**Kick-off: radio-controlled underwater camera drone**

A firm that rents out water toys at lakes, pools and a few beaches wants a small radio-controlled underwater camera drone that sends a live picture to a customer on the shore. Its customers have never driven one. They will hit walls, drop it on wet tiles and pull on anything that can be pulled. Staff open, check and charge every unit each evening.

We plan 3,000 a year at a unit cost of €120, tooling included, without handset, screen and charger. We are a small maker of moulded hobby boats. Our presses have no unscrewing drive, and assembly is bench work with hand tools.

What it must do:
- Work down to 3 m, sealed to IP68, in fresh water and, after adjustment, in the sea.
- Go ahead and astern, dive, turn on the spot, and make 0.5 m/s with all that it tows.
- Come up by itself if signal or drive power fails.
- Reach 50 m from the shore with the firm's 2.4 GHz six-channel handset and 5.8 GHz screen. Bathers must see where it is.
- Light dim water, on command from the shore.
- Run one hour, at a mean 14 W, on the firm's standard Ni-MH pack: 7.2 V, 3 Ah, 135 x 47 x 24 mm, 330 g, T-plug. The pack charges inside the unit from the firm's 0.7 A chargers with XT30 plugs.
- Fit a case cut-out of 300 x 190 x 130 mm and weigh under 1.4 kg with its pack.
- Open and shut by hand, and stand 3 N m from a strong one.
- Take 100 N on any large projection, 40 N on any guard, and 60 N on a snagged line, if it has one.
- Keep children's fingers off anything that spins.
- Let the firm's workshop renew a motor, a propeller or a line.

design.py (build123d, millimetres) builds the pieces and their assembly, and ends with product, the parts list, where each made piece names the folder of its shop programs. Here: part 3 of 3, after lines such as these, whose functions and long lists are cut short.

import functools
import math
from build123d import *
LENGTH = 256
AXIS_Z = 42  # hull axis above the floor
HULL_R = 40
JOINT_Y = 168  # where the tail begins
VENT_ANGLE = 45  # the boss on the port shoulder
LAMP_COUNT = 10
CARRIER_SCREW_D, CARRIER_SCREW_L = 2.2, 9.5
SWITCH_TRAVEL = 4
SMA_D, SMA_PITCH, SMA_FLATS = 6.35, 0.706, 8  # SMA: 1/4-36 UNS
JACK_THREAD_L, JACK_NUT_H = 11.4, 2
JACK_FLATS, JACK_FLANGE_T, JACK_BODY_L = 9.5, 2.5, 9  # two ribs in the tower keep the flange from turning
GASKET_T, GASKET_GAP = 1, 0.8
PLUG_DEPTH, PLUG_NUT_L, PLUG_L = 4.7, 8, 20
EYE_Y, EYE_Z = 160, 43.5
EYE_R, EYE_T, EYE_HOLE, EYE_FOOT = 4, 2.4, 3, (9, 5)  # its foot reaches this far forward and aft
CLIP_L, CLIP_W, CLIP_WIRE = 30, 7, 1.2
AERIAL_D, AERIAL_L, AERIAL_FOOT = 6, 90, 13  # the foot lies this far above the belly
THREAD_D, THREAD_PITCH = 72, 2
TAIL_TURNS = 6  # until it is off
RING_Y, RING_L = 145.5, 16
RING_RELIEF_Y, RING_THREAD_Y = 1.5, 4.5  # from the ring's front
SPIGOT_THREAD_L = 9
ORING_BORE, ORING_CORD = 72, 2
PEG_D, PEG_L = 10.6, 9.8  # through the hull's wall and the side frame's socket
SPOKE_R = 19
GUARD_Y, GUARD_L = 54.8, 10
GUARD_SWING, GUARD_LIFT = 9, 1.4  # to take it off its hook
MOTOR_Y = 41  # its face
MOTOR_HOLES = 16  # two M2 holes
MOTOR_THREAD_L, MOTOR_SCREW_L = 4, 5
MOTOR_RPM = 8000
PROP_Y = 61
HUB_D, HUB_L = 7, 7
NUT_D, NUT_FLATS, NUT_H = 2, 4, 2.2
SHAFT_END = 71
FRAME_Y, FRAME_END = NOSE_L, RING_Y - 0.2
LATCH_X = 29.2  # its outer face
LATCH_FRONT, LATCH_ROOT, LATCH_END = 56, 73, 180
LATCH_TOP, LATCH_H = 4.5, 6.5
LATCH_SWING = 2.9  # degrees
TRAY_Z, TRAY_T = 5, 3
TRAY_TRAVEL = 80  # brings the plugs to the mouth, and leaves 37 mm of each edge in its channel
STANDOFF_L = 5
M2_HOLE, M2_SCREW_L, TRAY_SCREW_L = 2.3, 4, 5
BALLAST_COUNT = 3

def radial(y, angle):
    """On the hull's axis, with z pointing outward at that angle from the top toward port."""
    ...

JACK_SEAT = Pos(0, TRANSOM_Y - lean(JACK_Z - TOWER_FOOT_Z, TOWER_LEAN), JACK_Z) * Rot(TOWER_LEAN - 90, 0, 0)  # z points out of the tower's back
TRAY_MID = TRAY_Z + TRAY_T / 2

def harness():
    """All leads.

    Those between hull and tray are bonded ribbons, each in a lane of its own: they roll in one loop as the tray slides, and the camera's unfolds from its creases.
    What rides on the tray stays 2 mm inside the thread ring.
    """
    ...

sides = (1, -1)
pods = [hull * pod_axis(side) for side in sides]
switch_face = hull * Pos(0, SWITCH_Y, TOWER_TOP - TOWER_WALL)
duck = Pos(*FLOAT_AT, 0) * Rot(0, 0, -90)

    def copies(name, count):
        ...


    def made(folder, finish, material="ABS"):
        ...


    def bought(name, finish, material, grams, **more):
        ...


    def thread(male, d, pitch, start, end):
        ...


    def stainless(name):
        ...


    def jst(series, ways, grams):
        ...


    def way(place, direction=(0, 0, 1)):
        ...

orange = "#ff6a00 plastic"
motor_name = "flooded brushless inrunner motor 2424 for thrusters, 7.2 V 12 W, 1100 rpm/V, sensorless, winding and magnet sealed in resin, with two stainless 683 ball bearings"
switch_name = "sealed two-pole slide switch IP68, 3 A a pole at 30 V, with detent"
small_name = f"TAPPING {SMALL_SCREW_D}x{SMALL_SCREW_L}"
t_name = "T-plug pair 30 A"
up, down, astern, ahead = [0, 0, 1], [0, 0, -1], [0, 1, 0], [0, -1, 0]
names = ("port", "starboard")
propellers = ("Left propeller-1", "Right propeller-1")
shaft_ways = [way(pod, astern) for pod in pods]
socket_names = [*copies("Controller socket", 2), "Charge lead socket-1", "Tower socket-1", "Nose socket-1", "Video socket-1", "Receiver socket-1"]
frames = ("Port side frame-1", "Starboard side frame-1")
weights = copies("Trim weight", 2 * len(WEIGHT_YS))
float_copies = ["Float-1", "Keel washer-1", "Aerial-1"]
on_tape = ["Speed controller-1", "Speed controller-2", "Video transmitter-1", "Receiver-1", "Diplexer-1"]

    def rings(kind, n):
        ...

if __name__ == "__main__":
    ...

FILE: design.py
    def pod_steps(n):
        pod, behind = pods[n - 1], shaft_ways[n - 1]
        before = [-v for v in behind]
        return [
            {"group": f"{names[n - 1]} pod", "steps": [
                {"put": [f"Pod cone-{n}"]},
                {"put": [f"Motor stator-{n}", f"Motor rotor-{n}", *rings("outer", n), *rings("inner", n)], "from": before, "travel": 42},
                {"put": [f"Motor screw-{2 * n - 1}", f"Motor screw-{2 * n}"], "from": behind, "travel": 30},
                {"put": [f"Pod with strut-{n}"], "from": before, "travel": 30},
                {"put": [f"Cone screw-{2 * n - 1}", f"Cone screw-{2 * n}"], "from": behind, "travel": 30},
                {"put": [f"Potting-{n}"], "in_place": "poured"},
                {"put": [propellers[n - 1]], "from": behind, "travel": 16},
                {"put": [f"Lock nut-{n}"], "from": behind, "travel": 10},
                {"put": [f"Guard-{n}"], "turn": {"at": list((pod * Pos(0, GUARD_Y, SPOKE_R)).position), "axis": [1, 0, 0], "angle": GUARD_SWING},
                 "path": [way(pod, (0, 0, GUARD_LIFT)), way(pod, (0, 20, 0))]},
                {"put": [f"Guard screw-{n}"], "from": way(pod, down), "travel": 10}]},
            {"put": [f"@{names[n - 1]} pod"], "from": [sides[n - 1], 0, 0], "travel": PEG_L + 4}]

    product = {
        "name": "RC underwater camera drone",
        "yearly": 3000,
        "pieces": {
            "Main hull": made("main_hull", orange),
            "Thread ring": {**made("thread_ring", orange), "threads": [thread(False, THREAD_D, THREAD_PITCH, (0, RING_THREAD_Y, 0), (0, RING_L, 0))]},
            "Port side frame": made("port_side_frame", "white plastic"),
            "Starboard side frame": made("starboard_side_frame", "white plastic"),
            "Tail": made("tail", orange),
            "Tail spigot": {**made("tail_spigot", orange), "threads": [thread(True, THREAD_D, THREAD_PITCH, (0, 0, 0), (0, SPIGOT_THREAD_L, 0))]},
            "Tower": made("tower", orange),
            "Switch knob": made("switch_knob", orange),
            "Window": made("window", "clear", "PC"),
            "Camera carrier": made("camera_carrier", "white plastic"),
            "Lamp board": made("lamp_board", "#4a3420 plastic", "FR4"),
            "Pod with strut": made("pod_with_strut", orange),
            "Pod cone": made("pod_cone", orange),
            "Guard": made("guard", orange),
            "Left propeller": made("left_propeller", "black plastic", "PA6-GF30"),
            "Right propeller": made("right_propeller", "black plastic", "PA6-GF30"),
            "Tray": made("tray", "white plastic"),
            "Pack stop": made("pack_stop", "white plastic"),
            "Tray latch": made("tray_latch", "white plastic"),
            "Float": made("float", "#ffd21e plastic", "foam"),  # closed-cell EVA, 0.1 g/cm3
            "Power board": made("power_board", "green plastic", "FR4"),
            "Ballast": made("ballast", "zinc steel", "mild steel S235"),
            "Trim weight": bought("self-adhesive zinc-plated steel balance weight 5 g", "zinc steel", "steel", 5),
            "O-ring": {"bought": f"ORING {ORING_BORE}x{ORING_CORD}", "material": "rubber NBR"},
            "Carrier screw": {"bought": f"TAPPING {CARRIER_SCREW_D}x{CARRIER_SCREW_L}"},
            "Lamp board screw": {"bought": small_name, "finish": "blackened steel"},
            "Camera screw": {"bought": small_name},
            "Cone screw": stainless(small_name),
            "Guard screw": stainless(small_name),
            "Motor screw": stainless(f"ISO7045 M2x{MOTOR_SCREW_L}"),  # ordered with a nylon locking patch, as liquid thread lock cracks ABS
            "Standoff screw": {"bought": f"ISO7045 M2x{TRAY_SCREW_L}"},
            "Power board screw": {"bought": f"ISO7045 M2x{M2_SCREW_L}"},
            "Lock nut": stainless(f"ISO10511 M{NUT_D}"),
            "Indicator": {"bought": "LED 5", "finish": "#ff8a20 plastic"},
            "Lamp": bought("white straw-hat LED 5 mm, 3.1 V 30 mA", "clear", "epoxy", 0.2, inside="#d8dc3c plastic"),
            "Camera": bought("board camera 1280 x 1024 with M12 lens, 5 V 0.6 W", "black plastic", "ABS", 10),
            "Main switch": bought(switch_name, "black plastic", "PBT-GF30", 3),
            "Switch slider": bought(switch_name, "black plastic", "PBT-GF30", 0.3),
            "Vent": bought("membrane vent 3 mm, ePTFE on an ABS sleeve, watertight to 1 bar", orange, "ABS", 0.02),
            "Aerial jack": bought("SMA bulkhead jack, rear-mounted, IP68 mated or not, on 0.2 m of RG178 with an MMCX plug", "chrome", "stainless steel 316", 4, threads=[
                thread(True, SMA_D, SMA_PITCH, (0, 0, 0), (0, 0, JACK_THREAD_L))]),
            "Jack gasket": bought(f"flat sealing washer {SMA_D} x {JACK_FLATS} x {GASKET_T}, NBR", "black rubber", "rubber NBR", 0.04),
            "Jack nut": bought("SMA panel nut 1/4-36, 8 across flats", "chrome", "stainless steel 316", 0.4, threads=[thread(False, SMA_D, SMA_PITCH, (0, 0, 0), (0, 0, JACK_NUT_H))]),
            # The lead comes finished, with plug, grip and dipole on it; none of them passes through the hull
            "Aerial plug": bought("SMA plug IP68 with sealed boot, crimped on the aerial's lead", "chrome", "stainless steel 316", 3, threads=[
                thread(False, SMA_D, SMA_PITCH, (0, 0, 0), (0, 0, PLUG_DEPTH + 0.8))]),
            "Tow grip": bought("strain relief with an eye, 60 N, moulded on the aerial's lead", "black plastic", "PVC", 0.7),
            "Aerial": bought("waterproof 2.4 / 5.8 GHz sleeve dipole aerial on 3 m of low-loss 2.8 mm coaxial lead", "black plastic", "PVC", 5),
            "Tow clip": bought(f"stainless wire snap {CLIP_L} mm, 300 N", "stainless steel", "stainless steel 316", 0.7),
            "Keel washer": bought("large washer ISO 7093 M16, A4", "stainless steel", "stainless steel 316", 41),
            "Motor stator": bought(motor_name, "#3a3f46 paint", "aluminium 6061-T6", 31, threads=[
                thread(False, 2, 0.4, (side * MOTOR_HOLES / 2, 0, 0), (side * MOTOR_HOLES / 2, 0, MOTOR_THREAD_L)) for side in sides]),
            "Motor rotor": bought(motor_name, "stainless steel", "stainless steel 316", 10, threads=[
                thread(True, NUT_D, 0.4, (0, 0, MOTOR_Y - PROP_Y - HUB_L), (0, 0, MOTOR_Y - SHAFT_END))]),
            "Bearing outer ring": bought(motor_name, "stainless steel", "stainless steel 420", 0.25),
            "Bearing inner ring": bought(motor_name, "stainless steel", "stainless steel 420", 0.1),
            "Potting": bought("two-part epoxy potting compound", "black plastic", "epoxy", 0.4),
            "Tower potting": bought("two-part epoxy potting compound", "black plastic", "epoxy", 3.7),
            "Pack pad": bought("self-adhesive foam pad 30 x 8 x 3", "grey plastic", "foam", 0.1),
            "Battery pack": bought("Ni-MH battery pack, six sub-C cells, 7.2 V 3 Ah, with a 60 C thermal switch between its cells", "#2b2d30 plastic", "steel", 330),
            "Cable tie": bought("nylon cable tie 3.6 x 200", "white plastic", "PA6", 0.7, flexible=True),
            "Lead tie": bought("nylon cable tie 2.5 x 100, cut short", "white plastic", "PA6", 0.1),
            "T plug": bought(t_name, "#c8202a plastic", "PA6", 2),
            "T socket": bought(t_name, "#8a2a2c plastic", "PA6", 2.5),
            "Standoff": bought("brass hex standoff M2 x 5, 4 across flats", "brass", "brass C360", 0.45, threads=[thread(False, 2, 0.4, (0, 0, 0), (0, 0, STANDOFF_L))]),
            "Controller socket": jst("XH", 2, 0.5),
            "Charge lead socket": jst("XH", 4, 0.9),
            "Tower socket": jst("XH side-entry", 6, 1.3),
            "Nose socket": jst("XH side-entry", 5, 1.1),
            "Motor socket": jst("XH side-entry", 3, 0.7),
            "Video socket": jst("PH", 3, 0.3),
            "Receiver socket": jst("PH", 4, 0.4),
            "Light switch": bought("slide switch SS12D07 for boards, 0.5 A", "steel", "steel", 0.6),
            "Foam tape": bought("double-sided foam tape pad 1 mm", "grey plastic", "foam", 0.05),
            "Socket tape": bought("double-sided foam tape pad 1 mm", "grey plastic", "foam", 0.05),
            "Speed controller": bought("reversible brushless speed controller 10 A, 6 to 12 V, with low-voltage cut-off, stall cut-out and its current limit set to 2 A", "#1f9a62 plastic", "PVC", 8),
            "Video transmitter": bought("5.8 GHz video transmitter module 25 mW, 7.2 V 1 W", "steel", "steel", 6),
            "Receiver": bought("2.4 GHz six-channel radio receiver with failsafe, 5 V 0.2 W", "black plastic", "ABS", 10),
            "Diplexer": bought("2.4 / 5.8 GHz diplexer module with MMCX sockets", "steel", "steel", 2),
            "Charge socket": bought("keyed XT30 charging socket in an ABS case, 15 A, for a 0.7 A Ni-MH peak-detect charger", "black plastic", "ABS", 2.5),
        },
        "bodies": {
            "hull": ["Main hull-1"],
            **{f"{names[n - 1]} shaft": [f"Motor rotor-{n}", *rings("inner", n), propellers[n - 1], f"Lock nut-{n}"] for n in (1, 2)},
            "float": float_copies,
            "slider": ["Switch slider-1", "Switch knob-1"],
            "tail": ["Tail-1", "Tail spigot-1", "O-ring-1"],
            "tray": ["Tray-1", *copies("Pack stop", 4), "Battery pack-1", "Pack pad-1", *weights, *copies("Cable tie", 2), "Socket tape-1", "T socket-1", "T plug-1",
                     *copies("Standoff", 4), *copies("Standoff screw", 4), "Power board-1", *copies("Power board screw", 4),
                     *socket_names, "Light switch-1", *copies("Foam tape", len(on_tape)), *on_tape, *copies("Motor socket", 2), "Charge socket-1"],
        },
        # Glue is solvent cement between ABS pieces, elastic polyurethane under the ballast and in the float, the tape's own under modules, pad and trim weights, and epoxy elsewhere.
        "joins": [
            *[[copy, "Main hull-1", "glue"] for copy in ("Window-1", "Vent-1", *frames, "Thread ring-1", "Tower-1", *copies("Pod with strut", 2), *copies("Ballast", BALLAST_COUNT))],
            *[[pod, frame, "glue"] for pod, frame in zip(copies("Pod with strut", 2), frames)],
            *[[copy, "Lamp board-1", "solder"] for copy in copies("Lamp", LAMP_COUNT)],
            ["Indicator-1", "Tower-1", "glue"], ["Main switch-1", "Tower-1", "glue"], ["Switch knob-1", "Switch slider-1", "glue"], ["Tail spigot-1", "Tail-1", "glue"],
            *[["Tower potting-1", copy, "glue"] for copy in ("Tower-1", "Main switch-1", "Indicator-1")],
            *[[copy, "Tray-1", "glue"] for copy in copies("Pack stop", 4)],
            *[[copy, "Battery pack-1", "glue"] for copy in ("Pack pad-1", "Socket tape-1", *weights)], ["T socket-1", "Socket tape-1", "glue"],
            *[[f"Potting-{n}", f"Pod with strut-{n}", "glue"] for n in (1, 2)],
            *[[tie, copy, "tie"] for tie in copies("Cable tie", 2) for copy in ("Battery pack-1", "Tray-1")],
            *[[copy, "Power board-1", "solder"] for copy in (*socket_names, "Light switch-1")],
            *[[pad, copy, "glue"] for pad, unit in zip(copies("Foam tape", len(on_tape)), on_tape) for copy in (unit, "Tray-1")],
            *[[f"Motor socket-{n}", f"Speed controller-{n}", "solder"] for n in (1, 2)],
            ["Charge socket-1", "Tray-1", "glue"], ["Lead tie-1", "Camera carrier-1", "tie"], ["Tray latch-1", frames[1], "glue"],
            *[["Tow clip-1", copy, "linked"] for copy in ("Main hull-1", "Tow grip-1")],
            *[[copy, "Float-1", "glue"] for copy in float_copies[1:]],
        ],

        "joints": [
            *[{"name": f"{name} propeller", "type": "hinge", "on": "hull", "moves": f"{name} shaft", "at": list((pod * Pos(0, MOTOR_Y, 0)).position), "axis": axis}
              for name, pod, axis in zip(names, pods, shaft_ways)],
            {"name": "main switch", "type": "slide", "on": "hull", "moves": "slider", "at": list(switch_face.position), "axis": astern, "range": [0, SWITCH_TRAVEL],
             "holds_by": ["Switch slider-1", "Main switch-1"]},
            {"name": "tail thread", "type": "screw", "on": "hull", "moves": "tail", "at": [0, JOINT_Y, AXIS_Z], "axis": astern, "pitch": THREAD_PITCH, "range": [0, 360 * TAIL_TURNS], "comes_out": True},
            {"name": "float", "type": "slide", "on": "hull", "moves": "float", "at": list(duck.position), "axis": up, "range": [0, 100], "loose": True},
            # The latch locks the tray at home and stops it at TRAY_TRAVEL, with the leads still slack. Once they are unplugged, a second press lets it right out
            {"name": "tray slide", "type": "slide", "on": "hull", "moves": "tray", "at": [0, FRAME_END, AXIS_Z + TRAY_MID], "axis": astern, "range": [0, TRAY_TRAVEL],
             "after": {"tail thread": 360 * TAIL_TURNS, "tray latch": LATCH_SWING}, "comes_out": True, "holds_by": ["Tray-1", "Tray latch-1"]},
        ],
        "limbs": [{"name": "tray latch", "of": "Tray latch-1", "at": [TRAY_T / 2 - LATCH_X, LATCH_ROOT, AXIS_Z + LATCH_TOP - LATCH_H / 2], "axis": [-1, 0, 0], "range": [0, LATCH_SWING],
                   "box": [[LATCH_ROOT + 1, -HULL_R, -1], [LATCH_END + 1, HULL_R, TRAY_T + 1]]}],
        "stops": [{"joint": "main switch", "at": at, "between": ["Switch slider-1", "Main switch-1"]} for at in (0, SWITCH_TRAVEL)]
        + [{"joint": "tail thread", "at": 0, "between": ["Tail spigot-1", "Thread ring-1"]}, {"joint": "tray slide", "at": 0, "between": ["Tray-1", "Main hull-1"]}],
        # in water a propeller turns about 7,000 rpm, takes 0.003 N m at full speed and 0.005 from a standstill, and pushes 1 to 1.6 N
        "drives": [{"joint": f"{names[n - 1]} propeller", "by": [f"Motor stator-{n}", f"Motor rotor-{n}"], "rated": 0.008, "peak": 0.012, "speed": MOTOR_RPM * 6} for n in (1, 2)],
        "beside": float_copies,
        "balances": True,  # it swims
        # Rails, all from the Ni-MH pack (7.2 V, 3 Ah) through the T-plug (18 AWG) and the 5 A fuse on the power board:
        #   fused 7.2 V: charge socket, 0.7 A in through a 1.1 A resettable fuse; main switch in the tower, two poles side by side, which cuts everything below (4 A at the peak)
        #   switched 7.2 V: two speed controllers, 1.7 A each at the peak and limited to 2, three phases through each strut to its motor;
        #     video transmitter 0.14 A; indicator 5 mA; lamp board 0.1 A, returning through a MOSFET on the power board or through the light switch beside it
        #   5 V from the regulator: camera 0.12 A; receiver 0.04 A; the lamps' decoder 1 mA
        # Signals: receiver to each controller (throttle, returning through the supply's ground; its failsafe stops both motors),
        #   receiver's channel 5 to the decoder, which works the MOSFET: the transmitter's toggle puts the lamps on and off,
        #   camera through the power board to the video transmitter, both radios through the diplexer, the jack and the 3 m lead to the aerial in the float. There are no brakes or encoders.
        "cables": harness(),
        "order": [
            {"put": ["Main hull-1"]},
            {"put": ["Window-1"], "from": ahead, "travel": 10},
            {"group": "lamp ring", "steps": [{"put": ["Lamp board-1"]}, {"put": copies("Lamp", LAMP_COUNT), "from": ahead, "travel": 6}]},
            {"group": "camera head", "steps": [
                {"put": ["Camera carrier-1"]},
                {"put": ["@lamp ring"], "from": ahead, "travel": 10},
                {"put": copies("Lamp board screw", 3), "from": ahead, "travel": 12},
                {"put": ["Lead tie-1"], "in_place": "tied"},
                {"put": ["Camera-1"], "from": astern, "travel": 25},
                {"put": copies("Camera screw", 2), "from": astern, "travel": 12}]},
            {"put": ["@camera head"], "from": astern, "travel": JOINT_Y},
            {"put": copies("Carrier screw", 3), "from": astern, "travel": JOINT_Y},
            *[{"put": [copy], "path": [[0, 0, 2], [0, JOINT_Y, 0]]} for copy in copies("Ballast", BALLAST_COUNT)],
            {"group": "latched frame", "steps": [{"put": [frames[1]]}, {"put": ["Tray latch-1"], "from": [1, 0, 0], "travel": 8}]},  # cemented with its arm up against the cheek
            *[{"put": [frame], "path": [[-5 * side, 0, 0], [0, JOINT_Y, 0]]} for frame, side in zip((frames[0], "@latched frame"), sides)],  # the pods follow while their cement is wet
            {"put": ["Thread ring-1"], "from": astern, "travel": 40},
            *pod_steps(1), *pod_steps(2),
            {"group": "tower", "steps": [
                {"put": ["Tower-1"]},
                {"put": ["Indicator-1"], "from": down, "travel": 40},
                {"put": ["Main switch-1", "Switch slider-1"], "from": down, "travel": 40},
                {"put": ["Tower potting-1"], "in_place": "poured"},
                {"put": ["Switch knob-1"], "from": up, "travel": 6},
                {"group": "sealed jack", "steps": [{"put": ["Aerial jack-1"]}, {"put": ["Jack gasket-1"], "from": way(JACK_SEAT), "travel": 14}]},
                {"put": ["@sealed jack"], "path": [way(JACK_SEAT, (0, 0, -JACK_THREAD_L - 0.5)), [0, 0, -25]]},
                {"put": ["Jack nut-1"], "from": way(JACK_SEAT), "travel": 12}]},
            {"put": ["@tower"], "from": up, "travel": 12},
            {"put": ["Vent-1"], "from": way(radial(0, VENT_ANGLE)), "travel": 12},
            {"group": "power unit", "steps": [{"put": ["Power board-1"]}, {"put": [*socket_names, "Light switch-1"], "from": up, "travel": 5}]},
            *[{"group": f"controller {n}", "steps": [{"put": [f"Speed controller-{n}"]}, {"put": [f"Motor socket-{n}"], "from": up, "travel": 5}]} for n in (1, 2)],
            {"group": "loaded tray", "steps": [
                {"put": ["Tray-1"]},
                {"put": copies("Pack stop", 4), "from": down, "travel": 6},
                {"put": copies("Standoff", 4), "from": up, "travel": 5},
                {"put": copies("Standoff screw", 4), "from": down, "travel": 8},
                {"put": [*copies("Foam tape", len(on_tape)), "Charge socket-1"], "from": up, "travel": 20},
                {"put": ["@controller 1"], "from": up, "travel": 20},
                {"put": ["@controller 2"], "from": up, "travel": 20},
                {"put": on_tape[2:], "from": up, "travel": 20},
                {"put": ["@power unit"], "from": up, "travel": 15},
                {"put": copies("Power board screw", 4), "from": up, "travel": 16},
                {"group": "padded pack", "steps": [{"put": ["Battery pack-1"]}, {"put": ["Pack pad-1"], "from": ahead, "travel": 5}]},
                {"put": ["@padded pack"], "from": down, "travel": 15},
                {"put": copies("Cable tie", 2), "in_place": "tied"},
                *[{"put": [copy], "from": down, "travel": 6} for copy in weights],  # a first guess: the finished boat is floated, and the tray drawn again to add, move or peel off
                {"put": ["Socket tape-1"], "from": [1, 0, 0], "travel": 15},
                {"put": ["T plug-1", "T socket-1"], "from": [1, 0, 0], "travel": 15}]},
            {"put": ["@loaded tray"], "from": astern, "travel": JOINT_Y},
            {"group": "sealed spigot", "steps": [{"put": ["Tail spigot-1"]}, {"put": ["O-ring-1"], "from": ahead, "travel": 20}]},
            {"put": ["@sealed spigot"], "from": astern, "travel": 65},  # screwed home alone with 2 N m, for the last 12 mm
            {"put": ["Tail-1"], "from": astern, "travel": 45},  # cemented on it there: the runners stand on a plate, and a slot in the plate holds the lower fin upright
            {"put": ["Aerial plug-1"], "from": way(JACK_SEAT), "travel": 10},
            {"put": ["Tow grip-1"], "from": up, "travel": 10},
            {"put": ["Tow clip-1"], "in_place": "opened"},
            {"group": "weighted float", "steps": [
                {"put": ["Float-1"]},
                {"put": ["Keel washer-1"], "from": down, "travel": 10},
                {"put": ["Aerial-1"], "from": down, "travel": AERIAL_L + AERIAL_FOOT}]},
            {"put": ["@weighted float"], "from": up, "travel": 20},
        ],
        "show": [
            {"move": {"main switch": SWITCH_TRAVEL}, "seconds": 0.6},
            {"light": True, "seconds": 0.6},
            {"move": {"port propeller": 1440, "starboard propeller": -1440}, "seconds": 2.4, "steady": True},
            {"move": {"port propeller": 720, "starboard propeller": -2160}, "seconds": 1.2, "steady": True},
            {"move": {"port propeller": 0, "starboard propeller": -1440}, "seconds": 1.2, "steady": True},
        ],
        "spec": {"size": [160, LENGTH, 110], "grams": 1130, "volts": 7.2, "watts": 14, "run_hours": 1, "ip": 68, "depth_m": 3,
                 "loads": [{"on": "Pod with strut-1", "newtons": 100, "way": down}, {"on": "Guard-1", "newtons": 40, "way": down},
                           {"on": "Tower-1", "newtons": 100, "way": [1, 0, 0]}, {"joint": "tail thread", "newton_metres": 3},
                           {"on": "Main hull-1", "newtons": 60, "way": [0, 0.6, 0.8], "at": [0, EYE_Y, AXIS_Z + EYE_Z + EYE_R]}]},
    }
